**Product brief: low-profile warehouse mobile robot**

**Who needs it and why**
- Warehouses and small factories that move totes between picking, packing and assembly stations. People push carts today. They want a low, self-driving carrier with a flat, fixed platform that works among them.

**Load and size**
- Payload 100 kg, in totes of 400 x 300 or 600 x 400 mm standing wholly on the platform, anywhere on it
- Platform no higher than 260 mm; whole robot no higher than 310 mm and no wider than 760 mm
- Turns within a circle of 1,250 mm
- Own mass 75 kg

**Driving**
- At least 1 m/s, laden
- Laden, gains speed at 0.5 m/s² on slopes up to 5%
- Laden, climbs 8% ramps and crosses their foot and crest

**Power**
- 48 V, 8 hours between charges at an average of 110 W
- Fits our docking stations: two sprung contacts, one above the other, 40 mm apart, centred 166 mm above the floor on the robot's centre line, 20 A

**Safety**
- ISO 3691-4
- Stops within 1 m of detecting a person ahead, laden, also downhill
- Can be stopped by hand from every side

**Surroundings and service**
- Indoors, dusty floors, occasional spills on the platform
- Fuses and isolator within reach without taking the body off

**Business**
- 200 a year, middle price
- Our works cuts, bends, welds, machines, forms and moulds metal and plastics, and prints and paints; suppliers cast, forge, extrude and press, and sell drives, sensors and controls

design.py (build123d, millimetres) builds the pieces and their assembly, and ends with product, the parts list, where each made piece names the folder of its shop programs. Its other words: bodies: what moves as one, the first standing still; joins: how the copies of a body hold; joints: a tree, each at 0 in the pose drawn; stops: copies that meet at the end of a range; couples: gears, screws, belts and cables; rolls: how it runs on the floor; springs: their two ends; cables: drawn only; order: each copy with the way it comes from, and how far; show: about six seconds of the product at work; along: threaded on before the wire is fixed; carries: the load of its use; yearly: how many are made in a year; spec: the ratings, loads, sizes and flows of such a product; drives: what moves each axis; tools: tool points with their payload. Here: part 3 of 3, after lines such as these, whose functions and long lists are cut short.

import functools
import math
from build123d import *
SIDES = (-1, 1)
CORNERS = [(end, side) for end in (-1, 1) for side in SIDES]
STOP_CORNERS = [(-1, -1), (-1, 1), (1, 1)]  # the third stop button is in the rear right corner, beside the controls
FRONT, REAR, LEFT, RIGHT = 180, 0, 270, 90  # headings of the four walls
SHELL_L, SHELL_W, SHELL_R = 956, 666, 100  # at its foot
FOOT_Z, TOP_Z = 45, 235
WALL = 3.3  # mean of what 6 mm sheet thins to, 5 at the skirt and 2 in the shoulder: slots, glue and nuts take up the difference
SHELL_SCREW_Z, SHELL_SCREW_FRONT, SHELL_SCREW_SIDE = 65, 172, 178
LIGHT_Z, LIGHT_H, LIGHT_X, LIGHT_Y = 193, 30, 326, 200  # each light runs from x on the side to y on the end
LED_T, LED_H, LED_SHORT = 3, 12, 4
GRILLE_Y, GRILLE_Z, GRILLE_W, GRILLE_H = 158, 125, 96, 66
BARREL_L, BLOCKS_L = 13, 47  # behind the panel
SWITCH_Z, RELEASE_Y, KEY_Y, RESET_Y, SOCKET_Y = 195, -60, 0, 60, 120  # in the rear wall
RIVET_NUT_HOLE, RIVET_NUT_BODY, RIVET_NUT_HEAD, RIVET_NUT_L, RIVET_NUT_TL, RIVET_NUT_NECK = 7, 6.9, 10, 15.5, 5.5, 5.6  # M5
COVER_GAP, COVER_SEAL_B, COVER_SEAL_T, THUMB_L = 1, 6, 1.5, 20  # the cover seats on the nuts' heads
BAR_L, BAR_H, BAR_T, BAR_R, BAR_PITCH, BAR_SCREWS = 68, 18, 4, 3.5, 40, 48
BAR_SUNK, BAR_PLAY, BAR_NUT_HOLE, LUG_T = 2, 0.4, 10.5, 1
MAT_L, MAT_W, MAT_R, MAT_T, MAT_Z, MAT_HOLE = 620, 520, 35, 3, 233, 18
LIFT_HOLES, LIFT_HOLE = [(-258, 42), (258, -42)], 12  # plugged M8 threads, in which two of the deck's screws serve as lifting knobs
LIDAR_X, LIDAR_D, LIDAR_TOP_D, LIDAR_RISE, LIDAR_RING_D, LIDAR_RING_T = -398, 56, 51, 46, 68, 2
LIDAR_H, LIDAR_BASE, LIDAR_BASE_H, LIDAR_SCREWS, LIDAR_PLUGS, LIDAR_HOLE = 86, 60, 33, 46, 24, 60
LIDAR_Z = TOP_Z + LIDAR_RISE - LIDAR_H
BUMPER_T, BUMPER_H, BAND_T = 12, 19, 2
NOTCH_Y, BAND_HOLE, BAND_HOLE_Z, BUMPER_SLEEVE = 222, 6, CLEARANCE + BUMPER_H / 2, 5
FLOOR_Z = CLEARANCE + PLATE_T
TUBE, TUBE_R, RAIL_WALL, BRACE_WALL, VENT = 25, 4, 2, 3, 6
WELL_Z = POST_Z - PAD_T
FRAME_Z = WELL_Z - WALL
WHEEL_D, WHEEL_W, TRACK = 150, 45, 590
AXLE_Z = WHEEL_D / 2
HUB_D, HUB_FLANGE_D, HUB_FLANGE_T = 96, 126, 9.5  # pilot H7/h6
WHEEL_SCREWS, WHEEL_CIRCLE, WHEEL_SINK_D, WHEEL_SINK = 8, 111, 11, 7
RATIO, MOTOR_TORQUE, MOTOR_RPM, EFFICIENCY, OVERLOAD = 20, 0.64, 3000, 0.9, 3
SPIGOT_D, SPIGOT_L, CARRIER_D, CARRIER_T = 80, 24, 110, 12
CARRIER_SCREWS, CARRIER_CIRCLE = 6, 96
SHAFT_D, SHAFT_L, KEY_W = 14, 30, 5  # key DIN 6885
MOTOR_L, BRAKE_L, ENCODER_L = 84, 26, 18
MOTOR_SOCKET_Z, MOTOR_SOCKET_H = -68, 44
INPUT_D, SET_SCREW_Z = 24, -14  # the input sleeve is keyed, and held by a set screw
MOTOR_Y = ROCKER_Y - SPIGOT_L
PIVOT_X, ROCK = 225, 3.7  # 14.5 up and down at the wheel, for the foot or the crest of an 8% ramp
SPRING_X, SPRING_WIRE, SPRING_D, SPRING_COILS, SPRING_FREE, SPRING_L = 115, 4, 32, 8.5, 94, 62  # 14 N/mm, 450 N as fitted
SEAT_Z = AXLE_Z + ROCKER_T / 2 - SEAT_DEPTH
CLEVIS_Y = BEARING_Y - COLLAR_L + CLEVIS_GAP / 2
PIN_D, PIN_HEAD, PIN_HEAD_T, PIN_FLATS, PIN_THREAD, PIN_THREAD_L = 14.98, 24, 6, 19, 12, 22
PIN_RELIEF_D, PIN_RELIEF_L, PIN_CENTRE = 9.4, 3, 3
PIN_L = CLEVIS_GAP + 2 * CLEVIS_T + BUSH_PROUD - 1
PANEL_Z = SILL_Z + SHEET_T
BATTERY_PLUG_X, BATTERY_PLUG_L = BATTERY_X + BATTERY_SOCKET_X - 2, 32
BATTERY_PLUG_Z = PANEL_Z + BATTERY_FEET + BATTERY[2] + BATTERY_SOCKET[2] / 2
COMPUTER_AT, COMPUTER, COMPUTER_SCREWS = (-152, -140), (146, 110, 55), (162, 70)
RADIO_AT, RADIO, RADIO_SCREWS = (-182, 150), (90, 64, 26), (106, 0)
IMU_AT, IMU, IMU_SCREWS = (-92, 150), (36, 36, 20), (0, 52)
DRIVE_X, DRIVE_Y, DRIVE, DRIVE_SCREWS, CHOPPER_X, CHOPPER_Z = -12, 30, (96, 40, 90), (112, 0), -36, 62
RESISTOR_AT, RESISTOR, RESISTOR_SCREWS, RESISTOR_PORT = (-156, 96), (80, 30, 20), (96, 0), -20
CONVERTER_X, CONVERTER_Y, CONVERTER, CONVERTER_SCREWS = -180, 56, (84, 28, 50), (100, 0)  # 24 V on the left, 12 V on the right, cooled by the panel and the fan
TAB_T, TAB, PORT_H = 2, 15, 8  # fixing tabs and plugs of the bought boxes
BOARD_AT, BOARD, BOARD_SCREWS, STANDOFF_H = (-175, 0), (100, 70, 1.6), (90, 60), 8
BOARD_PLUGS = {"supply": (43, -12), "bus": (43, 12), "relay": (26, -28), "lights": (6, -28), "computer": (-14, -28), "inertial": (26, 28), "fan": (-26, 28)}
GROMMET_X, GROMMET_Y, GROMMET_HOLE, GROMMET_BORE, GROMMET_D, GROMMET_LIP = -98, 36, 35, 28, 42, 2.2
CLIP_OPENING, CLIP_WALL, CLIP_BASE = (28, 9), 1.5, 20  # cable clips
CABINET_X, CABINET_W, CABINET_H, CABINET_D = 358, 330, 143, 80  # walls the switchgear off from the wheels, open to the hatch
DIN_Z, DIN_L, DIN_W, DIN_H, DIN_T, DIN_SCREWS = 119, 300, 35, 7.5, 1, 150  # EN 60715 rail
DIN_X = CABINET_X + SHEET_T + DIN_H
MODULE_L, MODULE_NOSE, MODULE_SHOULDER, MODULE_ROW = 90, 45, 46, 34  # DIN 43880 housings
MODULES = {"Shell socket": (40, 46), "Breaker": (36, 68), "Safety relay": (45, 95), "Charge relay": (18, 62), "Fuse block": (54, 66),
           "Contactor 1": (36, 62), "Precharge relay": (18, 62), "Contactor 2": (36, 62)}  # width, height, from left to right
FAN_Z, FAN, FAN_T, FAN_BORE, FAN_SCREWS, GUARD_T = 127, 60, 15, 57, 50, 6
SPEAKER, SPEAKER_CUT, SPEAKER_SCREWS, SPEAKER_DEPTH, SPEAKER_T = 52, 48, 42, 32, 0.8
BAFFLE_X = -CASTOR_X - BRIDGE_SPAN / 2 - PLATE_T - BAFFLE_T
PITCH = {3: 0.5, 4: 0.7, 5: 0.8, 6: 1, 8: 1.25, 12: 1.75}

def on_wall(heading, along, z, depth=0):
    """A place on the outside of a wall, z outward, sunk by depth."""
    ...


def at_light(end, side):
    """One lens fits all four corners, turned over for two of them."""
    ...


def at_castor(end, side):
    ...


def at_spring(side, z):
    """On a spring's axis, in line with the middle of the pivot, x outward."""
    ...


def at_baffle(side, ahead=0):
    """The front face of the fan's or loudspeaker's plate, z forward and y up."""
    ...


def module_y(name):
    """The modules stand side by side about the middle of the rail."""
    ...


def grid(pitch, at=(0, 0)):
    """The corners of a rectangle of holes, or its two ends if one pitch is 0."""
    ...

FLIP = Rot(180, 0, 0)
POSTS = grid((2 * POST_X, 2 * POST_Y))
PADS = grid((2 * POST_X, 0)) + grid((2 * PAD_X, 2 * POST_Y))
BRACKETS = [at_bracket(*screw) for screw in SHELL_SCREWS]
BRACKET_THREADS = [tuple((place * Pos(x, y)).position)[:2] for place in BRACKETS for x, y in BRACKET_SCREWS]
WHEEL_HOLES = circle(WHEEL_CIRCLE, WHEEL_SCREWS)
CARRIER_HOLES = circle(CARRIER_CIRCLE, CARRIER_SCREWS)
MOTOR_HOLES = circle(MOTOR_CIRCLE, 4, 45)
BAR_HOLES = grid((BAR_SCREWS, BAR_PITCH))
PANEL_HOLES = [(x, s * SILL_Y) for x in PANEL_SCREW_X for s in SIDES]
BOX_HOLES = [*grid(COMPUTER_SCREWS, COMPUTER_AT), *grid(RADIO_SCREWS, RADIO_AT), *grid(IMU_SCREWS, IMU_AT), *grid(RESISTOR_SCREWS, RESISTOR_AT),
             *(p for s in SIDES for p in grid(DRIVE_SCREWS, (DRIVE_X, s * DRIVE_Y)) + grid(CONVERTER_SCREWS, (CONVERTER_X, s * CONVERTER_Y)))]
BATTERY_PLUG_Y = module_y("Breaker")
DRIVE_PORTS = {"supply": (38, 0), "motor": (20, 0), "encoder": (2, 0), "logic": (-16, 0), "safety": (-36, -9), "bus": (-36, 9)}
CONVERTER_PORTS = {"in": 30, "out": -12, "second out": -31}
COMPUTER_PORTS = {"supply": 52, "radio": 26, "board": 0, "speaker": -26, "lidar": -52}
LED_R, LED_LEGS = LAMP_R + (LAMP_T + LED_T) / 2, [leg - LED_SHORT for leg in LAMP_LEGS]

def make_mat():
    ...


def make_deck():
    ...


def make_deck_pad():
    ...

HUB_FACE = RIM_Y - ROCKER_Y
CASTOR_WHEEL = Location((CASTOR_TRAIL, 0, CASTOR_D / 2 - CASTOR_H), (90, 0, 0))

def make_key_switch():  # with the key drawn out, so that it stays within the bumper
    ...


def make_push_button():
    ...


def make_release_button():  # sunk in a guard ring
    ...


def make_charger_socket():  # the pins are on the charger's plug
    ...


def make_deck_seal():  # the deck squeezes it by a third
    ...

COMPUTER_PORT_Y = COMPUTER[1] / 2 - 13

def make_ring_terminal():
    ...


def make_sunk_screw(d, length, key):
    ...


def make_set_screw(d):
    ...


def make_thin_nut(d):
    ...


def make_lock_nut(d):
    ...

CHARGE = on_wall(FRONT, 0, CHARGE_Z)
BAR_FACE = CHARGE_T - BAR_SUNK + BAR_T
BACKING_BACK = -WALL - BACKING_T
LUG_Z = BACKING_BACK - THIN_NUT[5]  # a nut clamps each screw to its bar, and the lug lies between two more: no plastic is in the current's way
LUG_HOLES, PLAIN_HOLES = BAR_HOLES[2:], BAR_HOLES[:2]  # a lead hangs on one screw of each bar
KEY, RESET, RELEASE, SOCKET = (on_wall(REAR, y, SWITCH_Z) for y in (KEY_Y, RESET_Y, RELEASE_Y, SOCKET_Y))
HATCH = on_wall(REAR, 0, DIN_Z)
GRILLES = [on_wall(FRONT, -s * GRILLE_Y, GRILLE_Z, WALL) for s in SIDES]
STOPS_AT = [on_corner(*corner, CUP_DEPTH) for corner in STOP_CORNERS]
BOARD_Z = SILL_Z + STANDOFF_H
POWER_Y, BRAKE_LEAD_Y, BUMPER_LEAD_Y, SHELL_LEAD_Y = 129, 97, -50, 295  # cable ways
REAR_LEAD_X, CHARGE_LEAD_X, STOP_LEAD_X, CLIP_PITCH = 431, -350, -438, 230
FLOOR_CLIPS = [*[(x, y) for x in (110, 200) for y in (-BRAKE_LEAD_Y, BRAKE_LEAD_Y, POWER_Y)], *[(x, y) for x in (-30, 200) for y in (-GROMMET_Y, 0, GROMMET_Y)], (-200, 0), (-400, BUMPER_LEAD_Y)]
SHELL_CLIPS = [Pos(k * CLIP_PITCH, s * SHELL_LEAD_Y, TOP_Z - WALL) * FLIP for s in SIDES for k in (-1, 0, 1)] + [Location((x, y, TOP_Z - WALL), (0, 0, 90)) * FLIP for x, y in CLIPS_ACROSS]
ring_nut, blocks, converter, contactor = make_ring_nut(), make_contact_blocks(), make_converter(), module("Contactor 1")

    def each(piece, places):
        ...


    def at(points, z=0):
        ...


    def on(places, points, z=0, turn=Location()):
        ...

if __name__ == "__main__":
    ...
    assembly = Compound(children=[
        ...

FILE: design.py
        *each(make_sunk_screw(5, 25, 3), on([CHARGE], BAR_HOLES, BAR_FACE)),  # Bar screw
        *each(make_ring_terminal(), on([CHARGE], LUG_HOLES, LUG_Z, FLIP)),  # Ring terminal
        *each(make_thin_nut(5), on([CHARGE], BAR_HOLES, BAR_FACE - BAR_T, FLIP) + on([CHARGE], BAR_HOLES, BACKING_BACK, FLIP)),  # Bar nut
        *each(make_lock_nut(5), on([CHARGE], LUG_HOLES, LUG_Z - LUG_T, FLIP) + on([CHARGE], PLAIN_HOLES, LUG_Z, FLIP)),  # Lug nut
        KEY * make_key_switch(),  # Key switch-1
        KEY * Pos(0, 0, -WALL) * ring_nut,  # Key nut-1
        KEY * blocks,  # Key contacts-1
        RESET * make_push_button(),  # Reset button-1
        RESET * Pos(0, 0, -WALL) * ring_nut,  # Reset nut-1
        RESET * blocks,  # Reset contacts-1
        RELEASE * make_release_button(),  # Release button-1
        RELEASE * Pos(0, 0, -WALL) * ring_nut,  # Release nut-1
        RELEASE * blocks,  # Release contacts-1
        SOCKET * make_charger_socket(),  # Charger socket-1
        SOCKET * Pos(0, 0, -WALL) * ring_nut,  # Socket nut-1

        *each(make_deck_pad(), at(PADS, WELL_Z)),  # Deck pad
        Pos(0, 0, WELL_Z) * make_deck_seal(),  # Deck seal-1
        Pos(0, 0, MAT_Z) * make_deck(),  # Deck-1
        *each(make_sunk_screw(8, 20, 5), at(POSTS, MAT_Z)),  # Deck screw
        *each(make_set_screw(8), at(LIFT_HOLES, MAT_Z)),  # Deck plug
        Pos(0, 0, MAT_Z) * make_mat(),  # Mat-1
    ])



def cable(d, colour, *corners):
    """A cable on the frame that runs straight from corner to corner, bent to BEND diameters at each."""
    points = [Vector(*corner) for corner in corners]
    ways = [(b - a).normalized() for a, b in zip(points, points[1:])]
    through = [(points[0], ways[0])]
    for point, before, after in zip(points[1:], ways, ways[1:]):
        back = BEND * d * math.tan(math.radians(before.get_angle(after)) / 2)
        through += [(point - before * back, before), (point + after * back, after)]
    through.append((points[-1], ways[-1]))
    return {"d": d, "finish": f"{colour} rubber", "through": [["frame", [round(v, 2) for v in point], [round(v, 4) for v in way]] for point, way in through]}


def pair(*corners):
    """A red and a black wire side by side."""
    return [cable(1.4, colour, *[(x + k, y + k / 2, z + k * (i > 0)) for i, (x, y, z) in enumerate(corners)]) for k, colour in ((-1.2, "red"), (1.2, "black"))]


def level(point, z):
    return point[0], point[1], z


def arch(d, colour, a, b, z):
    """From one upright plug to another, by the height z."""
    return cable(d, colour, a, level(a, z), level(b, z), b)


def loop(n, d, colour, start, y, z):
    """A free loop from the frame to a plug on a motor, slack enough for the rocker's travel."""
    end = (0, SIDES[n - 1] * y, AXLE_Z + MOTOR_SOCKET_H)
    top = [(3 * start[0] + 2 * end[0]) / 5, (3 * start[1] + 2 * end[1]) / 5, z]
    way = Vector(end[0] - start[0], end[1] - start[1], 0).normalized()
    return {"d": d, "finish": f"{colour} rubber", "through": [["frame", list(start), [0, 0, 1]], ["frame", top, [round(v, 4) for v in way]], [f"{NAMES[n]} rocker", list(end), [0, 0, -1]]]}


def terminal(name, row, y=0, lane=0):
    """In a rail module's top or bottom, which has four lanes from the rail to the hatch."""
    return DIN_X + (lane + 1) * LANE, module_y(name) + y, DIN_Z + row * MODULE_L / 2


def link(d, colour, row, lane, a, b, rise):
    """Between two modules, each given with the place along it."""
    return arch(d, colour, terminal(a[0], row, a[1], lane), terminal(b[0], row, b[1], lane), DIN_Z + row * (MODULE_L / 2 + rise))


def shell_plug(x, y):
    return x, module_y("Shell socket") + y, DIN_Z + MODULE_NOSE / 2 + 3


def drive_port(n, name, x=0):
    return DRIVE_X + DRIVE_PORTS[name][0] + x, SIDES[n - 1] * DRIVE_Y + DRIVE_PORTS[name][1], PANEL_Z + DRIVE[2] + PORT_H


def computer_port(name):
    return COMPUTER_AT[0] + COMPUTER_PORTS[name], COMPUTER_AT[1] + COMPUTER_PORT_Y, PANEL_Z + COMPUTER[2] + PORT_H


def converter_port(volts, name, x=0):
    return CONVERTER_X + CONVERTER_PORTS[name] + x, -CONVERTER_Y if volts == 24 else CONVERTER_Y, PANEL_Z + CONVERTER[2] + PORT_H


def board_plug(name):
    return BOARD_AT[0] + BOARD_PLUGS[name][0], BOARD_AT[1] + BOARD_PLUGS[name][1], BOARD_Z + BOARD[2] + 3


def lidar_plug(side):
    """The way up behind the lidar's post, and into a plug."""
    y, z = side * LIDAR_PLUGS / 2, LIDAR_Z + LIDAR_BASE_H / 2
    return (-322, y, 172), (-322, y, z), (LIDAR_X + LIDAR_BASE / 2 + 14, y, z)


def on_blocks(place, x, forward=0):
    """Where a lead enters the top of a contact block."""
    return tuple((place * Pos(x, 19, 7 + forward - BLOCKS_L)).position)


def strip_end(end, side, on_side):
    """The way from the roof down to an end of a light's strip."""
    at = (at_light(end, side) * (Pos(2 - LED_LEGS[1], LED_R + 0.8) if on_side else Pos(LED_R + 0.8, 2 - LED_LEGS[0]))).position
    return (at.X, at.Y, ROOF_Z), (at.X, at.Y, LIGHT_Z + LED_H / 2)

def on_floor(d):
    return FLOOR_Z + CLIP_WALL + d / 2 + 0.3


def from_bottom(d, start, y):
    """From the bottom of a module out of the cabinet, into the lane y on the floor."""
    return start, level(start, on_floor(d)), (280, y, on_floor(d))


def from_top(d, start, y, drop_x, land_x):
    """From the top of a module over the cabinet's wall, down into the lane y on the floor."""
    over = FLOOR_Z + CABINET_H + 10
    return start, level(start, over), (drop_x, start[1], over), (drop_x, start[1], 150), (land_x, y, 62), (land_x, y, on_floor(d))


def signal_cable(d, colour, way, end, z):
    """Forward on the floor between the sills, and up through a grommet."""
    y = way[-1][1]
    return cable(d, colour, *way, (GROMMET_X, y, on_floor(d)), (GROMMET_X, y, z), level(end, z), end)


def drive_cable(n, y, z):
    """From the second contactor along the right of the floor, and up between battery and motor."""
    d, start, end = 8, terminal("Contactor 2", BOTTOM, POWER_Y + y - module_y("Contactor 2"), 2), drive_port(n, "supply")
    return cable(d, "orange", start, level(start, on_floor(d)), (RISER_X, start[1], on_floor(d)), (RISER_X, start[1], z), level(end, z), end)


def brake_cable(n):
    """From the safety relay along the floor, up beside the motor, and in a loop to its brake."""
    d, s = 4, SIDES[n - 1]
    foot = RISER_X, s * BRAKE_LEAD_Y, on_floor(d)
    lead = cable(d, "yellow", *from_top(d, terminal("Safety relay", TOP, 16 * s), foot[1], 347, 347), foot, level(foot, 125))
    return {**lead, "through": lead["through"] + loop(n, d, "yellow", level(foot, 125), MOTOR_Y - MOTOR_L - BRAKE_L / 2, 160)["through"][1:]}


def battery_cable(d, colour, y, end):
    """Out of the battery's plug, between its lid and the cross rail, to the top of a module."""
    x, y = BATTERY_PLUG_X + BATTERY_PLUG_L, BATTERY_PLUG_Y + y
    aside = [(x + 55, y, UNDER_RAIL_Z), (x + 95, end[1], UNDER_RAIL_Z)] if abs(end[1] - y) > 1 else []
    return cable(d, colour, (x, y, BATTERY_PLUG_Z), (x + 11, y, BATTERY_PLUG_Z), (x + 31, y, UNDER_RAIL_Z), *aside, level(end, UNDER_RAIL_Z), end)


def along_left(k):
    """From the shell's plug up to the roof, free as far as the first clip, and forward in lane k."""
    start = shell_plug(REAR_LEAD_X - 9 + 6 * k, -13)
    return start, level(start, ROOF_Z), (start[0], 10 - 6 * k - SHELL_LEAD_Y, ROOF_Z)


def charging_cable(k, colour):
    way, x, turn = along_left(k), CHARGE_LEAD_X + 3 - 6 * k, -85 - 12 * k
    lug = tuple((CHARGE * Pos(*LUG_HOLES[k], LUG_Z) * Pos(21.5, 0, -3.2)).position)
    return cable(4.5, colour, *way, (x, way[-1][1], ROOF_Z), (x, turn, ROOF_Z), (lug[0], turn, lug[2]), lug)


def light_link(a, b, *way):
    return cable(4, "white", *reversed(a), *[(x, y, ROOF_Z) for x, y in way], *b)


BEND, LANE, RISER_X, TOP, BOTTOM = 3.4, 9.5, 48, 1, -1
ROOF_Z, UNDER_RAIL_Z = TOP_Z - WALL - CLIP_WALL - 3, FRAME_Z - TUBE - 8
NAMES = {1: "left", 2: "right"}
POLES = ((-9, 1, "red"), (9, 2, "black"))  # y, lane, colour
LEFT_LANES, RIGHT_LANES = [6.2 * (k - 1.5) - GROMMET_Y for k in range(4)], [6.2 * (k - 1) + GROMMET_Y for k in range(3)]
SOCKET_BACK = tuple((SOCKET * Pos(0, 0, -BARREL_L - 17)).position)
CHOPPER = (DRIVE_X + CHOPPER_X, DRIVE_Y + DRIVE[1] / 2 + PORT_H, PANEL_Z + CHOPPER_Z)
FAN_LEAD = (BAFFLE_X - FAN_T / 2, GRILLE_Y - FAN / 2, FAN_Z - 15)
SPEAKER_LEAD = (BAFFLE_X + SPEAKER_DEPTH, -GRILLE_Y, FAN_Z)

# Supply rails
#   48 V, 40 A: battery, its plug, breaker (the isolator, behind the hatch), fuse block. Only the key switch wakes the battery, by its pilot pins.
#   48 V, 25 A (34 A peak): fuse block, contactor 1, contactor 2, both servo drives on one link; 2 x 2.5 mm2 to each. The right one's chopper feeds the brake resistor.
#   48 V, 2.7 A peak: the precharge relay and its 22 ohm bridge contactor 2. Contactor 1 closes, the link's 2,000 uF charge for 0.4 s, and contactor 2 closes on under 1 V.
#   48 V, 20 A: charging bars, shell plug, charge relay, fuse block. The relay closes once it senses the dock on the bars, so they are dead off the dock.
#   48 V, 20 A: hand socket (female contacts, each sunk in its own bore), shell plug, fuse block. A hand charger also feeds the converters when the battery is flat.
#   48 V, 6 A: fuse block, both converters, ahead of the contactors.
#   24 V, 5 A: converter 24 V; safety relay, lidar, brakes, relay and contactor coils, motion board, lights, and both drives' logic with their encoders and CAN (2.2 A in all).
#   12 V, 5 A: converter 12 V; computer, which feeds the radio over Ethernet.
#   12 V, 0.5 A and 3.3 V, 0.5 A: regulators on the motion board; fan, and logic with the inertial unit.
# Loads and inputs
#   Each motor (5.5 A, 17 A peak): its servo drive, by the orange loop. Each encoder: its servo drive, by the green loop.
#   Each brake (24 V, 0.3 A): two contacts of the safety relay, by a yellow loop of its own; it has no other feed.
#   Each drive's two torque-off inputs and its encoder output: safety relay, by a yellow lead.
#   CAN: motion board J2, both drives, charge relay (dock found, current), battery (state of charge, temperature).
#   Inputs of the safety relay: the lidar's two safety outputs, both bumpers, motion board J7 (the permit, switched to 24 V, and status), and through the shell plug
#   the three stop buttons in series on two channels, key switch, reset button, release button and the hand socket's pilot pins, which bar driving while a charger is in.
#   Every stop: the drives brake into the resistor; after 0.8 s, or at once if they don't slow, the relay takes their torque off and closes the brakes.
#   For the lidar's field that is all. A stop button or a bumper also drops contactors and precharge relay until the reset; the drives' logic stays on and keeps counting.
#   Speed: the lidar's field reaches 0.8 m beyond the bumper at 1.18 m/s. Backward it is blind, and the relay holds the robot to 0.1 m/s.
#   Pushing by hand: with the key at push the contactors stay open, and the relay opens the brakes only while the release button is held in.
#   Letting go closes them, and so do a stop button, a bumper or lidar field that trips, and a speed over 0.3 m/s.
#   Lidar's scan, radio and loudspeaker: computer. Inertial unit: J3. Computer: J4. Lights: J5, through the shell plug. Fan: J6.
#   No lead fits another's socket on the motion board: J1, J2, J5 and J7 are JST XH of 2, 3, 4 and 5 poles; J6, J4 and J3 are JST PH of 2, 3 and 4.
CABLES = [
    *[battery_cable(4.5, colour, y, terminal("Breaker", TOP, y)) for y, _, colour in POLES],
    battery_cable(3, "violet", 15, terminal("Charge relay", TOP)), battery_cable(3, "grey", -15, terminal("Shell socket", TOP, 10)),
    *[link(4.5, colour, row, lane, (a, y + shift[0]), (b, y + shift[1]), 16) for y, lane, colour in POLES
      for a, b, row, shift in (("Breaker", "Fuse block", BOTTOM, (0, -12)), ("Fuse block", "Contactor 1", BOTTOM, (12, 0)), ("Contactor 1", "Contactor 2", TOP, (0, 0)))],
    drive_cable(1, 6, 208), drive_cable(2, -6, 192),
    *[loop(n, 8, "orange", drive_port(n, "motor"), MOTOR_Y + MOTOR_SOCKET_Z, 208) for n in NAMES],
    *[loop(n, 6, "green", drive_port(n, "encoder"), MOTOR_Y - MOTOR_L - BRAKE_L - ENCODER_L / 2, 186) for n in NAMES],
    *[brake_cable(n) for n in NAMES],
    cable(5, "orange", (start := (RESISTOR_AT[0] + RESISTOR_PORT, RESISTOR_AT[1], PANEL_Z + RESISTOR[2] + PORT_H)), level(start, CHOPPER[2]), (CHOPPER[0], start[1] - 4, CHOPPER[2]), CHOPPER),

    # In the cabinet
    link(7, "orange", TOP, 2, ("Shell socket", 8), ("Charge relay", -4.5), 25), link(7, "orange", TOP, 2, ("Charge relay", 4.5), ("Fuse block", 18), 25),
    link(7, "orange", TOP, 3, ("Shell socket", 8), ("Fuse block", 6), 25),
    link(4, "orange", TOP, 0, ("Contactor 1", -6), ("Precharge relay", 0), 16), link(4, "orange", BOTTOM, 0, ("Precharge relay", -3), ("Contactor 2", 0), 16),
    link(5, "yellow", TOP, 1, ("Shell socket", -6), ("Safety relay", -10), 18), link(4, "yellow", TOP, 1, ("Safety relay", 12), ("Contactor 1", -15), 16),
    link(4, "yellow", TOP, 3, ("Contactor 1", -6), ("Precharge relay", -4), 16), link(4, "yellow", TOP, 3, ("Precharge relay", 4), ("Contactor 2", 6), 16),

    # Along the floor
    signal_cable(5, "white", from_top(5, terminal("Shell socket", TOP, -8), LEFT_LANES[0], 330, 276), board_plug("lights"), 118),
    signal_cable(5, "grey", from_top(5, terminal("Safety relay", TOP), LEFT_LANES[1], 330, 284), converter_port(24, "out", 4), 144),
    signal_cable(5, "orange", from_top(5, terminal("Fuse block", TOP), LEFT_LANES[2], 330, 292), converter_port(24, "in", 4), 134),
    signal_cable(5, "yellow", from_bottom(5, terminal("Safety relay", BOTTOM, -16), LEFT_LANES[3]), board_plug("relay"), 102),
    *[signal_cable(4, "yellow", from_bottom(4, terminal("Safety relay", BOTTOM, 3 + 8 * n), RIGHT_LANES[n - 1]), drive_port(n, "safety", -4), 192 - 10 * n) for n in NAMES],
    signal_cable(4, "violet", from_bottom(4, terminal("Charge relay", BOTTOM), RIGHT_LANES[2]), drive_port(2, "bus", -4), 172),
    cable(5, "yellow", *from_bottom(5, terminal("Safety relay", BOTTOM, 3), 4), (-272, 4, on_floor(5)), (-272, 4, 130), *lidar_plug(1)),
    cable(4, "yellow", *from_bottom(4, terminal("Safety relay", BOTTOM, -5), -4), (-230, -4, on_floor(4)), (-280, BUMPER_LEAD_Y, on_floor(4)),
          (-458, BUMPER_LEAD_Y, on_floor(4)), (-458, 0, BAND_HOLE_Z), (BUMPER_SLEEVE - SHELL_L / 2, 0, BAND_HOLE_Z)),
    cable(4, "yellow", (start := terminal("Safety relay", BOTTOM, 0, 3)), level(start, BAND_HOLE_Z), (458, start[1], BAND_HOLE_Z), (458, 0, BAND_HOLE_Z), (SHELL_L / 2 - BUMPER_SLEEVE, 0, BAND_HOLE_Z)),

    # On the panel
    arch(4, "violet", board_plug("bus"), drive_port(1, "bus", -4), 172), arch(4, "violet", drive_port(1, "bus", 4), drive_port(2, "bus", 4), 172),
    arch(4, "orange", converter_port(24, "in", -4), converter_port(12, "in", -4), 134), arch(5, "grey", converter_port(12, "out"), computer_port("supply"), 162),
    arch(4, "grey", converter_port(24, "second out", 4), board_plug("supply"), 128),
    arch(4, "grey", converter_port(24, "second out", -4), drive_port(1, "logic", -4), 192), arch(4, "grey", drive_port(1, "logic", 4), drive_port(2, "logic", 4), 172),
    arch(4, "grey", board_plug("computer"), computer_port("board"), 136), arch(3, "grey", board_plug("inertial"), (*IMU_AT, PANEL_Z + IMU[2] + PORT_H), 124),
    arch(5, "blue", computer_port("radio"), (RADIO_AT[0] + 30, RADIO_AT[1] - 18, PANEL_Z + RADIO[2] + PORT_H), 152),
    cable(5, "blue", (start := computer_port("lidar")), level(start, 172), *lidar_plug(-1)),
    *pair(computer_port("speaker"), level(computer_port("speaker"), FAN_Z), (computer_port("speaker")[0], -GRILLE_Y, FAN_Z), SPEAKER_LEAD),
    *pair(board_plug("fan"), level(board_plug("fan"), FAN_LEAD[2]), (FAN_LEAD[0], FAN_LEAD[1] - 25, FAN_LEAD[2]), FAN_LEAD),

    # The shell's harness. Each lead hangs free for 180 or more from the plug, which can be drawn out through the hatch.
    charging_cable(0, "red"), charging_cable(1, "black"),
    cable(7, "orange", (start := shell_plug(420, 12)), level(start, SOCKET_BACK[2]), (start[0] - 2, SOCKET_Y, SOCKET_BACK[2]), SOCKET_BACK),
    arch(4, "grey", shell_plug(446, 12), on_blocks(RESET, 5, 12), ROOF_Z + 1.5),
    arch(4, "grey", on_blocks(RESET, -5), on_blocks(KEY, 5), ROOF_Z + 1.5), arch(4, "grey", on_blocks(KEY, -5), on_blocks(RELEASE, 5), ROOF_Z + 1.5),
    cable(5, "yellow", *(way := along_left(2)), (CHARGE_LEAD_X - 20, way[-1][1], ROOF_Z), level(end := on_blocks(STOPS_AT[0], 5), ROOF_Z), end),
    cable(5, "yellow", (start := on_blocks(STOPS_AT[0], -5)), level(start, ROOF_Z), (STOP_LEAD_X, -185, ROOF_Z), (STOP_LEAD_X, 185, ROOF_Z),
          level(end := on_blocks(STOPS_AT[1], 5), ROOF_Z), end),
    cable(5, "yellow", (start := on_blocks(STOPS_AT[1], -5)), level(start, ROOF_Z), *[(s * LIGHT_X, SHELL_LEAD_Y, ROOF_Z) for s in SIDES],
          level(end := on_blocks(STOPS_AT[2], 5), ROOF_Z), end),
    cable(4, "white", *(way := along_left(3))[:2], (way[0][0], -212, ROOF_Z), *strip_end(1, -1, False)),
    *[light_link(strip_end(1, s, True), strip_end(-1, s, True), *[(end * (LIGHT_X - 30), s * (SHELL_LEAD_Y + 10)) for end in (1, -1)]) for s in SIDES],
    light_link(strip_end(-1, -1, False), strip_end(-1, 1, False), *[(STOP_LEAD_X - 9, s * 185) for s in SIDES]),
]


def copies(name, first, last=None):
    """Copies 1 to first of a piece, or first to last."""
    return [f"{name}-{k}" for k in (range(first, last + 1) if last else range(1, first + 1))]


def of(n, *names):
    """The copies on side n (1 left, 2 right) of each piece; (name, count) for a piece with several a side."""
    pairs = [(name, 1) if isinstance(name, str) else name for name in names]
    return [copy for name, count in pairs for copy in copies(name, count * (n - 1) + 1, count * n)]


def made(name, material, finish, **more):
    return {name: {"folder": name.lower().replace(" ", "_"), "material": material, "finish": finish, **more}}


def bought(what, finish, grams, material="steel", **more):
    return {"bought": what, "finish": finish, "material": material, "grams": grams, **more}


def tapped(d, points, z0, z1):
    return [{"male": False, "d": d, "pitch": PITCH[d], "from": [x, y, z0], "to": [x, y, z1]} for x, y in points]


def put(names, way=(0, 0, 1), travel=260, **more):
    return {"put": [names] if isinstance(names, str) else names, "from": list(way), "travel": travel, **more}


def facing(place, sign=1):
    return [sign * v for v in Plane(place).z_dir]


STEEL, FRAME_PAINT, WHITE = "mild steel S235", "light grey paint", "#f2f3f5 paint"
MOTOR = "servo motor 60 frame, 48 V 200 W, 0.64 N m, 3000 rpm, with 24 V spring brake 1.3 N m on a plug of its own and 2500-line encoder"
REDUCER = "planetary hub reducer 20:1, two stages, 40 N m, 2 kN radial, sealed and greased"
CASTOR = "plate castor with two ball races, polyurethane wheel 75 x 25, 100 high, 75 kg"
STOP = "mushroom emergency stop, M22 barrel, head 40, latching, 2 NC contact blocks"
KEY_NAME, RESET_NAME = "panel key switch, M22 barrel, 3 positions (off, run, push), key free in off and run, 2 contact blocks", "flush reset push button, M22 barrel, 2 NO contact blocks"
RELEASE_NAME = "spring-return push button in a guard ring for the brake release, M22 barrel, 2 NO contact blocks"
SOCKET_NAME, FAN_NAME = "panel socket 22 mm for a hand charger, touch-proof (IP2X) female contacts, 2 poles of 60 V 20 A and 2 pilots", "axial fan 60 x 60 x 15, 12 V, 28 m3/h"
SHELL_CONNECTOR = "rail-mounted keyed connector, 4 poles of 60 V 25 A and 20 signal poles"
M22 = [{"male": True, "d": 22, "pitch": 1.5, "from": [0, 0, -BARREL_L], "to": [0, 0, -0.5]}]
M22_NUT = [{"male": False, "d": 22, "pitch": 1.5, "from": [0, 0, -6], "to": [0, 0, 0]}]
CASTOR_NAMES = ("front left", "front right", "rear left", "rear right")
RATED = round(MOTOR_TORQUE * RATIO * EFFICIENCY, 1)

PIECES = {
    **made("Shell", "ABS", WHITE), **made("Hatch cover", "aluminium 5052-H32", WHITE), **made("Stop cup", "ABS", WHITE), **made("Lens", "acrylic", "#b4bcec plastic"),
    **made("Light carrier", "aluminium 5052-H32", "aluminium"), **made("Lidar seal", "rubber EPDM", "black rubber"),
    **made("Grille", "steel DC01", "#8d8d93 paint"), **made("Grille frame", "aluminium 5052-H32", "aluminium"),
    **made("Charging plate", "acetal (POM)", "#12a650 plastic"), **made("Charging bar", "copper", "copper"), **made("Charging backing", "acetal (POM)", "black plastic"),
    **made("Mat", "rubber NBR", "black rubber"), **made("Deck pad", "rubber NBR", "black rubber"), **made("Deck", "aluminium 6061-T6", "aluminium"),
    **{k: v for name in ("Floor plate", "Rim band", "Edge bar", "Sill", "Castor bridge", "Post", "Long rail", "Cross rail", "Clevis", "Clevis brace", "Spring post", "Cabinet")
       for k, v in made(name, STEEL, FRAME_PAINT).items()},
    **made("Battery tray", STEEL, "zinc steel"), **made("Shell bracket", STEEL, "zinc steel"),
    **made("Rocker", STEEL, "zinc steel"), **made("Spring pad", STEEL, "zinc steel"), **made("Pivot housing", "steel C45", "blackened steel"),
    **made("Pivot pin", "alloy steel 42CrMo4", "blackened steel", threads=[{"male": True, "d": PIN_THREAD, "pitch": PITCH[PIN_THREAD], "from": [0, 0, -PIN_L - PIN_THREAD_L], "to": [0, 0, -PIN_L - PIN_RELIEF_L]}]),
    **{k: v for name in ("Pivot spacer", "Pivot collar", "Pivot bush", "Pivot sleeve") for k, v in made(name, "free-cutting steel 11SMnPb30", "blackened steel").items()},
    **made("Bump stop", "TPU", "#d9541a plastic"), **made("Wheel spring", "spring steel", "blackened steel"), **made("Spring cap", "free-cutting steel 11SMnPb30", "zinc steel"),
    **made("Rim", "aluminium 6061-T6", "aluminium"), **made("Tyre", "TPU", "#d9541a plastic"),
    **made("Control panel", "aluminium 5052-H32", "aluminium"), **made("Lidar post", "aluminium 5052-H32", "aluminium"),
    **made("Fan plate", STEEL, "zinc steel"), **made("Speaker plate", STEEL, "zinc steel"), **made("Motion board", "FR4", "green"),

    "Motor housing": bought(MOTOR, "black paint", 330, "aluminium"), "Motor stator": bought(MOTOR, "copper", 400), "Motor rotor": bought(MOTOR, "steel", 300),
    "Motor bearing": bought(MOTOR, "steel", 30), "Motor brake": bought(MOTOR, "dark grey paint", 330), "Motor encoder": bought(MOTOR, "black plastic", 70, "pa6"),
    "Reducer carrier": bought(REDUCER, "blackened steel", 1750, threads=tapped(6, CARRIER_HOLES, 0, CARRIER_T) + tapped(5, MOTOR_HOLES, -SPIGOT_L, 14 - SPIGOT_L)),
    "Reducer input": bought(REDUCER, "steel", 100, threads=[{"male": False, "d": 5, "pitch": PITCH[5], "from": [0, -INPUT_D / 2, SET_SCREW_Z], "to": [0, -SHAFT_D / 2, SET_SCREW_Z]}]),
    "Reducer bearing": bought(REDUCER, "steel", 52), "Reducer seal": bought(REDUCER, "black rubber", 10, "rubber NBR"),
    "Reducer hub": bought(REDUCER, "blackened steel", 1600, threads=tapped(6, WHEEL_HOLES, HUB_FACE, HUB_FACE - HUB_FLANGE_T)),
    "Castor plate": bought(CASTOR, "zinc steel", 153, "zinc steel"), "Castor fork": bought(CASTOR, "zinc steel", 194, "zinc steel"), "Castor wheel": bought(CASTOR, "grey", 87, "TPU"),
    "Bumper": bought("safety contact edge 19 x 12, EPDM, self-adhesive, 8k2 end resistor, 24 V", "black rubber", 372, "rubber EPDM"),
    "Stop body": bought(STOP, "black plastic", 14, "pa6", threads=M22), "Stop head": bought(STOP, "red plastic", 14, "pa6"),
    "Stop nut": bought(STOP, "grey plastic", 4, "pa6", threads=M22_NUT), "Stop contacts": bought(STOP, "grey plastic", 28, "pa6"),
    "Key switch": bought(KEY_NAME, "chrome", 36, "zinc alloy", threads=M22), "Key nut": bought(KEY_NAME, "grey plastic", 4, "pa6", threads=M22_NUT), "Key contacts": bought(KEY_NAME, "grey plastic", 28, "pa6"),
    "Reset button": bought(RESET_NAME, "blue plastic", 15, "pa6", threads=M22), "Reset nut": bought(RESET_NAME, "grey plastic", 4, "pa6", threads=M22_NUT), "Reset contacts": bought(RESET_NAME, "grey plastic", 28, "pa6"),
    "Release button": bought(RELEASE_NAME, "yellow plastic", 16, "pa6", threads=M22), "Release nut": bought(RELEASE_NAME, "grey plastic", 4, "pa6", threads=M22_NUT),
    "Release contacts": bought(RELEASE_NAME, "grey plastic", 32, "pa6"),
    "Charger socket": bought(SOCKET_NAME, "black plastic", 25, "pa6", threads=M22), "Socket nut": bought(SOCKET_NAME, "grey plastic", 4, "pa6", threads=M22_NUT),
    "Lidar": bought("safety lidar 270 degrees, protective fields to 4 m, 2 safety outputs (OSSD), Ethernet, 24 V 4 W", "#17181c plastic", 250, "pc", threads=tapped(3, grid((LIDAR_SCREWS, LIDAR_SCREWS)), 0, 8)),
    "LED strip": bought("RGB LED strip 24 V 3 W in a silicone sleeve, self-adhesive", "white", 10, "silicone"),
    "Battery": bought("LiFePO4 battery pack 48 V 20 Ah, 60 A peak, with BMS protection board, thermistor, shunt and CAN", "#27467c paint", 11000),
    "Battery plug": bought("keyed battery plug, 2 poles of 50 A, 2 pilot pins and 2 CAN pins", "red plastic", 45, "pc"),
    "Computer": bought("fanless navigation computer 12 V 25 W, with audio amplifier", "dark grey paint", 1100, "aluminium"),
    "Radio": bought("Wi-Fi client 12 V 4 W, powered over Ethernet, two aerials", "black plastic", 220, "abs"),
    "Inertial unit": bought("inertial unit, six axes, 3.3 V 0.2 W, serial", "#c0281e paint", 45, "aluminium"),
    "Servo drive": bought("servo drive 48 V, 10 A rated, 30 A peak, CANopen, with isolated 24 V logic supply, safe torque off, encoder output and brake chopper", "black paint", 390, "aluminium"),
    "Brake resistor": bought("aluminium-housed brake resistor 5 ohm, 50 W, 1 kJ a stop", "aluminium", 110, "aluminium"),
    "Equipment rail": bought("top hat rail EN 60715 35 x 7.5", "zinc steel", 100, "zinc steel"),
    "Shell socket": bought(SHELL_CONNECTOR, "grey plastic", 110, "pa6"), "Shell plug": bought(SHELL_CONNECTOR, "dark grey plastic", 60, "pa6"),
    "Safety relay": bought("configurable safety relay 24 V 4 W, two channels, with OSSD and contact edge inputs, speed monitor, delayed outputs and manual reset", "yellow plastic", 300, "pa6"),
    "Converter 12 V": bought("cased DC-DC converter 48 V to 12 V 5 A, isolated, cooled through its base", "aluminium", 220, "aluminium"),
    "Converter 24 V": bought("cased DC-DC converter 48 V to 24 V 5 A, isolated, cooled through its base", "aluminium", 260, "aluminium"),
    "Precharge relay": bought("precharge relay, 2 poles, 60 V 6 A, coil 24 V, with a 22 ohm pulse resistor", "grey plastic", 100, "pa6"),
    "End clamp": bought("snap-on end clamp for a 35 rail, 6 wide", "grey plastic", 7, "pa6"),
    "Breaker": bought("DC circuit breaker, 2 poles, 125 V 40 A", "white plastic", 230, "pa6"),
    "Fuse block": bought("fuse block with minus bar: drives 25 A, converters 6 A, dock 20 A, hand charger 20 A", "grey plastic", 190, "pa6"),
    "Contactor": bought("DC contactor, 2 poles, 60 V 40 A, coil 24 V 3 W, with mirror contact", "white plastic", 230, "pa6"),
    "Charge relay": bought("charging relay 60 V 25 A, with contact sensing and CAN", "grey plastic", 110, "pa6"),
    "Fan frame": bought(FAN_NAME, "black plastic", 24, "pbt"), "Fan rotor": bought(FAN_NAME, "dark grey plastic", 17, "pbt"),
    "Fan guard": bought("finger guard 60 x 60 x 6", "black plastic", 8, "abs"), "Fan filter": bought("open-cell air filter mat G3, 70 x 62 x 6", "dark grey", 1, "foam"),
    "Speaker": bought("voice loudspeaker, square frame 52, 8 ohm 5 W", "black paint", 106),
    "Ring terminal": bought("insulated ring lug for M5 and 4 mm2", "yellow plastic", 2, "copper"),
    "Grommet": bought("open grommet, groove 35, bore 28, for 2 mm sheet", "black rubber", 4, "rubber"), "Cable clip": bought("self-adhesive latching cable clip 28 x 9", "white plastic", 2, "pa6"),
    "Deck seal": bought("self-adhesive closed-cell foam sealing tape 8 x 6", "black rubber", 15, "foam"), "Hatch seal": bought("self-adhesive closed-cell foam sealing tape 6 x 1.5", "black rubber", 2, "foam"),
    "Hatch screw": bought("knurled thumb screw M5 x 20, low, head 20 x 4", "stainless steel", 12, "stainless steel 303", threads=[{"male": True, "d": 5, "pitch": PITCH[5], "from": [0, 0, 0], "to": [0, 0, -THUMB_L]}]),
    "Hatch nut": bought("blind rivet nut M5, flat head, sheet 3-5.5, steel", "zinc steel", 2.21, "zinc steel", threads=tapped(5, [(0, 0)], COVER_GAP - RIVET_NUT_L + RIVET_NUT_TL, COVER_GAP - RIVET_NUT_L)),
    "Circlip": bought("bore circlip DIN 472 32 x 1.2, groove 33.7 x 1.3", "blackened spring steel", 2.3, "spring steel"),
    "Pivot bearing outer": {"bought": "BEARING 6002"}, "Pivot bearing inner": {"bought": "BEARING 6002"},
    "Deck screw": {"bought": "ISO10642 M8x20", "finish": "blackened steel"}, "Bar screw": {"bought": "ISO10642 M5x25", "finish": "nickel", "material": "brass"},
    "Bar nut": {"bought": "ISO4035 M5", "finish": "brass", "material": "brass"},
    # Every screw that goes into a tapped hole or a clinch nut is set with medium thread locker; those of the shell have a nylon patch.
    **{name: {"bought": size} for size, names in {
        "ISO7380 M5x8": ("Tray screw", "Battery screw", "Panel screw"), "ISO7380 M5x10": ("Shell screw",), "ISO7380 M5x12": ("Rail screw",),
        "ISO7380 M4x8": ("Post screw", "Plate screw", "Bracket screw"), "ISO7380 M4x6": ("Box screw",), "ISO7380 M3x6": ("Board screw", "Speaker screw"),
        "ISO4762 M3x10": ("Lidar screw",), "ISO10642 M4x25": ("Fan screw",), "ISO4762 M5x16": ("Housing screw", "Motor screw"), "ISO4762 M6x20": ("Reducer screw",), "ISO4762 M6x45": ("Wheel screw",),
        "ISO4026 M5x5": ("Set screw",), "ISO4026 M8x8": ("Deck plug",), "ISO4017 M8x20": ("Castor bolt",), "ISO7040 M8": ("Castor nut",), "ISO7040 M5": ("Lug nut", "Rail nut"),
        "ISO4017 M8x80": ("Spring bolt",), "ISO7040 M12": ("Pivot nut",), "ISO7089 M12": ("Pivot washer",),
        "CLINCH M4": ("Panel nut",), "CLINCH M5": ("Tray nut",), "STANDOFF M3x8": ("Standoff",), "MAGNET 6x2": ("Grille magnet",)}.items() for name in names},
}

BODIES, JOINTS, JOINS, COUPLES, STOPS, SPRINGS, DRIVES = {"frame": ["Floor plate-1"]}, [], [], [], [], [], []
ON_RAIL = [name.replace(" ", "-") if name[-1].isdigit() else f"{name}-1" for name in MODULES] + copies("End clamp", 2)

# MIG fillet welds, stitched along the sills, rim bands and cabinet. Posts and tenons stand in the floor plate's holes; two jig pins hold each clevis.
JOINS += [[copy, "Floor plate-1", "weld"] for name, count in (("Rim band", 2), ("Edge bar", 2), ("Sill", 2), ("Castor bridge", 4), ("Post", 4), ("Clevis", 2), ("Clevis brace", 2), ("Spring post", 2), ("Cabinet", 1))
          for copy in copies(name, count)]
JOINS += [["Rim band-1", "Rim band-2", "weld"], *[[bar, band, "weld"] for bar in copies("Edge bar", 2) for band in copies("Rim band", 2)]]
JOINS += [[post, other, "weld"] for k, post in enumerate(copies("Post", 4)) for other in (f"Long rail-{1 + k % 2}", f"Cross rail-{1 + k // 2}", f"Castor bridge-{1 + k}")]
JOINS += [[*pair, "weld"] for n in NAMES for pair in (of(n, "Clevis brace", "Clevis"), (f"Clevis brace-{n}", f"Post-{n + 2}"), of(n, "Spring pad", "Rocker"))]
# Elastic polyurethane glue on the shell and the lenses; strips, bumpers, clips, mat, seals and pads are self-adhesive
JOINS += [[copy, "Shell-1", "glue"] for copy in copies("Lens", 4) + copies("Grille frame", 2) + copies("Stop cup", len(STOP_CORNERS)) + copies("Deck pad", len(PADS)) + ["Deck seal-1", "Lidar seal-1"]]
JOINS += [[magnet, f"{name}-{n}", how] for n in NAMES for magnet in of(n, ("Grille magnet", 4)) for name, how in (("Grille frame", "glue"), ("Grille", "magnet"))]
JOINS += [[*of(k, *pair), "glue"] for k in range(1, 5) for pair in (("LED strip", "Light carrier"), ("Light carrier", "Lens"))]
JOINS += [[f"Bumper-{n}", f"Rim band-{n}", "glue"] for n in NAMES] + [["Mat-1", "Deck-1", "glue"], ["Hatch seal-1", "Hatch cover-1", "glue"]] + [[copy, "Shell-1", "crimp"] for copy in copies("Hatch nut", 2)]
JOINS += [[copy, "Control panel-1", "press"] for copy in copies("Panel nut", len(BOX_HOLES)) + copies("Standoff", 4)] + [[copy, "Battery tray-1", "press"] for copy in copies("Tray nut", 4)]
JOINS += [[copy, "Equipment rail-1", "snap"] for copy in ON_RAIL] + [["Battery plug-1", "Battery-1", "snap"], ["Shell plug-1", "Shell socket-1", "snap"]]
JOINS += [["Key contacts-1", "Key switch-1", "snap"], ["Reset contacts-1", "Reset button-1", "snap"], ["Release contacts-1", "Release button-1", "snap"]]
JOINS += [[copy, "Control panel-1", "snap"] for copy in copies("Grommet", 2)]
ON_FLOOR, ON_SHELL = copies("Cable clip", len(FLOOR_CLIPS)), copies("Cable clip", len(FLOOR_CLIPS) + 1, len(FLOOR_CLIPS) + len(SHELL_CLIPS))
JOINS += [[copy, "Floor plate-1", "glue"] for copy in ON_FLOOR] + [[copy, "Shell-1", "glue"] for copy in ON_SHELL]

for n, side in NAMES.items():
    s = SIDES[n - 1]
    BODIES[f"{side} rocker"] = of(n, "Rocker", "Spring pad", "Pivot housing", ("Housing screw", 4), ("Pivot bearing outer", 2), "Pivot sleeve", "Circlip", "Reducer carrier",
                                  ("Reducer screw", CARRIER_SCREWS), "Motor housing", "Motor stator", ("Motor bearing", 2), "Motor brake", "Motor encoder", ("Motor screw", 4))
    BODIES[f"{side} wheel"] = of(n, "Reducer hub", ("Reducer bearing", 2), "Reducer seal", "Rim", "Tyre", ("Wheel screw", WHEEL_SCREWS))
    BODIES[f"{side} rotor"] = of(n, "Motor rotor", "Reducer input", "Set screw")
    JOINTS += [
        # The floor holds the wheel up against its spring
        {"name": f"{side} rocker", "type": "hinge", "on": "frame", "moves": f"{side} rocker", "at": [PIVOT_X, s * CLEVIS_Y, AXLE_Z], "axis": [0, -1, 0], "range": [-ROCK, ROCK], "holds_by": "load"},
        {"name": f"{side} wheel", "type": "hinge", "on": f"{side} rocker", "moves": f"{side} wheel", "at": [0, s * TRACK / 2, AXLE_Z], "axis": [0, -1, 0]},
        {"name": f"{side} rotor", "type": "hinge", "on": f"{side} rocker", "moves": f"{side} rotor", "at": [0, s * MOTOR_Y, AXLE_Z], "axis": [0, -1, 0]}]
    COUPLES += [{"follows": f"{side} rotor", "drive": f"{side} wheel", "ratio": -RATIO, "between": of(n, "Reducer input", "Reducer hub"), "unit": True}]
    STOPS += [{"joint": f"{side} rocker", "at": end, "between": [f"Spring pad-{n}", stop]} for end, stop in zip((ROCK, -ROCK), of(n, ("Bump stop", 2)))]
    SPRINGS += [{"copy": f"Wheel spring-{n}", "from": [f"{side} rocker", list(at_spring(s, SEAT_Z).position)], "to": ["frame", list(at_spring(s, SEAT_Z + SPRING_L).position)]}]
    DRIVES += [{"joint": f"{side} wheel", "by": of(n, "Motor stator", "Motor rotor"), "rated": RATED, "peak": RATED * OVERLOAD, "speed": MOTOR_RPM / RATIO * 6, "brake": True}]
    JOINS += [[*of(n, "Tyre", "Rim"), "overmould"], *[[stop, f"Spring post-{n}", "press"] for stop in of(n, ("Bump stop", 2))]]
    JOINS += [[*of(n, "Circlip", "Pivot housing"), "snap"]]  # the bearings slide into an H7 bore; lip, sleeve and circlip locate them

for k, (name, place) in enumerate(zip(("left stop", "right stop", "rear stop"), STOPS_AT), 1):
    BODIES[name] = of(k, "Stop head")
    JOINTS += [{"name": name, "type": "slide", "on": "frame", "moves": name, "at": list(place.position), "axis": facing(place, -1), "range": [0, 5], "holds_by": of(k, "Stop head", "Stop body")}]
    JOINS += [[*of(k, "Stop contacts", "Stop body"), "snap"]]

for k, (name, corner) in enumerate(zip(CASTOR_NAMES, CORNERS), 1):
    BODIES[f"{name} fork"], BODIES[f"{name} castor"] = [f"Castor fork-{k}"], [f"Castor wheel-{k}"]
    JOINTS += [{"name": f"{name} swivel", "type": "hinge", "on": "frame", "moves": f"{name} fork", "at": list(at_castor(*corner).position), "axis": [0, 0, 1]},
               {"name": f"{name} castor", "type": "hinge", "on": f"{name} fork", "moves": f"{name} castor", "at": list((at_castor(*corner) * CASTOR_WHEEL).position), "axis": [0, -1, 0]}]

BODIES["fan"] = ["Fan rotor-1"]
JOINTS += [{"name": "fan", "type": "hinge", "on": "frame", "moves": "fan", "at": list(at_baffle(1).position), "axis": [1, 0, 0]}]


def castor_steps(k):
    nuts = of(k, ("Castor nut", 4))
    return [put(of(k, "Castor plate", "Castor fork", "Castor wheel"), BELOW, 110), put(of(k, ("Castor bolt", 4)), travel=140),
            *[{"put": nuts[i::2], "path": [[0, 0, -15], [0, s * 30, 0], [0, 0, 180]]} for i, s in enumerate(SIDES)]]


def drive_steps(n):
    """One rocker is built up on the bench and pinned in its clevis. With the wheel hanging free, the bolt then draws the cap down on the spring."""
    s = SIDES[n - 1]
    out, back = (0, s, 0), (0, -s, 0)
    outer, inner, stops = (of(n, (name, 2)) for name in ("Pivot bearing outer", "Pivot bearing inner", "Bump stop"))
    return [
        {"group": f"wheel {n}", "steps": [put(of(n, "Rim")), put(of(n, "Tyre"), out, 60)]},
        {"group": f"drive {n}", "steps": [
            put(of(n, "Rocker")), put(of(n, "Spring pad"), out, 60), put(of(n, "Pivot housing"), out, 80), put(of(n, ("Housing screw", 4)), out, 80),
            put(of(n, "Pivot collar"), out, 90), put([outer[0], inner[0]], out, 80), put(of(n, "Pivot sleeve"), out, 80), put(of(n, "Pivot spacer"), out, 80),
            put([outer[1], inner[1]], out, 40), put(of(n, "Circlip"), out, 30),
            put(of(n, "Reducer carrier", "Reducer input", "Reducer hub", ("Reducer bearing", 2), "Reducer seal"), out, 100), put(of(n, ("Reducer screw", CARRIER_SCREWS)), back, 40),
            put(of(n, "Motor housing", "Motor stator", "Motor rotor", ("Motor bearing", 2), "Motor brake", "Motor encoder"), back, 60), put(of(n, ("Motor screw", 4)), back, 140), put(of(n, "Set screw"), BELOW, 80),
            put(f"@wheel {n}", out, 70), put(of(n, ("Wheel screw", WHEEL_SCREWS)), out, 60)]},
        put(stops[0], travel=60), {"put": [f"@drive {n}"], "path": [[0, 0, 60], [0, s * 280, 0]]},
        put(of(n, "Pivot bush"), out, 40), put(of(n, "Pivot pin"), out, 130), put(of(n, "Pivot washer"), back, 30), put(of(n, "Pivot nut"), back, 30),
        put(stops[1], travel=60), *[put(of(n, name), travel=160) for name in ("Wheel spring", "Spring cap", "Spring bolt")]]


def panel_steps(place, front, nut, contacts=None):
    return [put(front, facing(place), 60), put(nut, facing(place, -1), 40), *([put(contacts, facing(place, -1), 40)] if contacts else [])]


AHEAD, BEHIND, BELOW = (-1, 0, 0), (1, 0, 0), (0, 0, -1)
ORDER = [
    put("Floor plate-1"), put(copies("Sill", 2)), put(copies("Clevis", 2)), put(copies("Castor bridge", 4)), put(copies("Post", 4)), put(copies("Clevis brace", 2)),
    put(copies("Spring post", 2)), put("Cabinet-1"),
    put("Rim band-1", AHEAD, 500), put("Rim band-2", BEHIND, 500), put(copies("Edge bar", 2)), put(copies("Long rail", 2), travel=60), put(copies("Cross rail", 2), travel=60),
    # Each bracket is pushed square against a feeler on the rim band, chosen for the thickness of the shell's skirt, and both its screws are tightened at once.
    put(copies("Shell bracket", len(BRACKETS))), put(copies("Bracket screw", len(BRACKET_THREADS))), *[step for k in range(1, 5) for step in castor_steps(k)], put(ON_FLOOR),
    *drive_steps(1), *drive_steps(2),
    {"group": "panel", "steps": [
        put("Control panel-1"), put(copies("Panel nut", len(BOX_HOLES)), BELOW, 20), put(copies("Standoff", 4), BELOW, 20), put(copies("Grommet", 2), travel=20),
        put(["Computer-1", "Radio-1", "Inertial unit-1", "Brake resistor-1", "Converter 24 V-1", "Converter 12 V-1", *copies("Servo drive", 2)], travel=60), put(copies("Box screw", len(BOX_HOLES)), travel=140),
        put("Motion board-1", travel=140), put(copies("Board screw", 4), travel=140)]},
    put("@panel"), put(copies("Panel screw", len(PANEL_HOLES))),
    put("Equipment rail-1", BEHIND, 140), put(copies("Rail screw", 2), BEHIND, 140), put(copies("Rail nut", 2), AHEAD, 30), *[put(name, BEHIND, 140) for name in ON_RAIL],
    {"group": "tray", "steps": [put("Battery tray-1"), put(copies("Tray nut", 4), BELOW, 20)]}, {"put": ["@tray"], "path": [[0, 0, 60], [-10, 0, 0], [0, 0, 200]]}, put(copies("Tray screw", 4)),
    {"group": "lidar", "steps": [put("Lidar post-1"), put("Lidar-1", travel=40), put(copies("Lidar screw", 4), BELOW, 30)]}, put("@lidar"), put(copies("Post screw", 4)),
    put(["Speaker plate-1", "Fan plate-1"], travel=120), put(copies("Plate screw", 4), AHEAD, 60),
    put("Speaker-1", AHEAD, 80), put(copies("Speaker screw", 4), AHEAD, 60), put(["Fan frame-1", "Fan rotor-1"], AHEAD, 60), put("Fan guard-1", AHEAD, 60), put(copies("Fan screw", 4), AHEAD, 60),
    put("Bumper-1", AHEAD, 500), put("Bumper-2", BEHIND, 500),
    *[{"group": f"bar {n}", "steps": [put(f"Charging bar-{n}"), put(copies("Bar screw", 4)[n - 1::2], facing(CHARGE), 40), put(copies("Bar nut", 4)[n - 1::2], facing(CHARGE, -1), 30)]} for n in (1, 2)],
    *[{"group": f"light {k}", "steps": [put(of(k, "Light carrier")), put(of(k, "LED strip"), (end, side, 0), 40), put(of(k, "Lens"), (end, side, 0), 60)]} for k, (end, side) in enumerate(CORNERS, 1)],

    {"group": "shell", "steps": [
        put("Shell-1"), put(ON_SHELL, BELOW), put(copies("Grille frame", 2), BEHIND, 40), put(copies("Grille magnet", 8), facing(GRILLES[0]), 30), put(copies("Hatch nut", 2), facing(HATCH), 30),
        *[put(f"@light {k}", (end, side, 0), 80) for k, (end, side) in enumerate(CORNERS, 1)],
        *[step for k, place in enumerate(STOPS_AT, 1) for step in (put(of(k, "Stop cup"), facing(place, -1), 50), *panel_steps(place, of(k, "Stop body", "Stop head"), of(k, "Stop nut"), of(k, "Stop contacts")))],
        put("Charging plate-1", facing(CHARGE), 30), put("@bar 1", facing(CHARGE), 40), put("@bar 2", facing(CHARGE), 40), put("Charging backing-1", facing(CHARGE, -1), 40),
        *[put(names, facing(CHARGE, -1), 30) for names in (copies("Bar nut", 5, 8), copies("Ring terminal", 2), copies("Lug nut", 4))],
        *panel_steps(KEY, "Key switch-1", "Key nut-1", "Key contacts-1"), *panel_steps(RESET, "Reset button-1", "Reset nut-1", "Reset contacts-1"),
        *panel_steps(RELEASE, "Release button-1", "Release nut-1", "Release contacts-1"), *panel_steps(SOCKET, "Charger socket-1", "Socket nut-1")]},
    put("@shell"), *[put(copies("Shell screw", 2 * k + 1, 2 * k + 2), facing(on_wall(heading, 0, SHELL_SCREW_Z)), 30) for k, heading in enumerate((FRONT, REAR, LEFT, RIGHT))],
    put("Lidar seal-1", travel=60), put("Shell plug-1", BEHIND, 75), put("Fan filter-1", facing(GRILLES[1]), 30), put(copies("Grille", 2), facing(GRILLES[1]), 30),
    put("Battery-1"), put(copies("Battery screw", 4)), {"put": ["Battery plug-1"], "path": [[12, 0, 0], [0, 0, 80]]},
    put([*copies("Deck pad", len(PADS)), "Deck seal-1"], travel=40), put("Deck-1", travel=60), put(copies("Deck screw", 4) + copies("Deck plug", 2), travel=60), put("Mat-1", travel=60),
    {"group": "hatch", "steps": [put("Hatch cover-1"), put("Hatch seal-1", facing(HATCH, -1), 30)]}, put("@hatch", facing(HATCH), 30), put(copies("Hatch screw", 2), facing(HATCH), 30),
]

SWUNG = {f"{name} swivel": 180 * side for name, (_, side) in zip(CASTOR_NAMES, CORNERS)}
SHOW = [{"light": True, "seconds": 0.4},
        {"move": {"roll": 1500, "fan": 1680}, "seconds": 2.8},
        {"move": {"fan": 1920}, "seconds": 0.4, "steady": True},
        {"move": {"roll": 1380, "fan": 2760, **SWUNG}, "seconds": 1.4, "steady": True},
        {"move": {"roll": 1280, "fan": 3480}, "seconds": 1.2, "steady": True}]

PAYLOAD = 100  # kg
product = {
    "name": "Low-profile warehouse mobile robot",
    "yearly": 200,
    "pieces": PIECES, "bodies": BODIES, "joins": JOINS, "joints": JOINTS, "stops": STOPS, "springs": SPRINGS, "couples": COUPLES, "drives": DRIVES,
    "rolls": {"along": [-1, 0, 0], "wheels": [[f"{side} wheel", f"Tyre-{n}"] for n, side in NAMES.items()] + [[f"{name} castor", f"Castor wheel-{k}"] for k, name in enumerate(CASTOR_NAMES, 1)]},
    "tools": [{"on": "Mat-1", "at": [0, 0, MAT_Z + MAT_T], "payload_kg": PAYLOAD}],
    "carries": [{"on": ["Mat-1"], "newtons": PAYLOAD * 9.81}],
    "cables": CABLES,
    "order": ORDER,
    "show": SHOW,
    "spec": {"grams": 75000, "size": [None, SHELL_W + 2 * BUMPER_T, TOP_Z + LIDAR_RISE], "volts": 48, "watts": 110, "run_hours": 8},
}
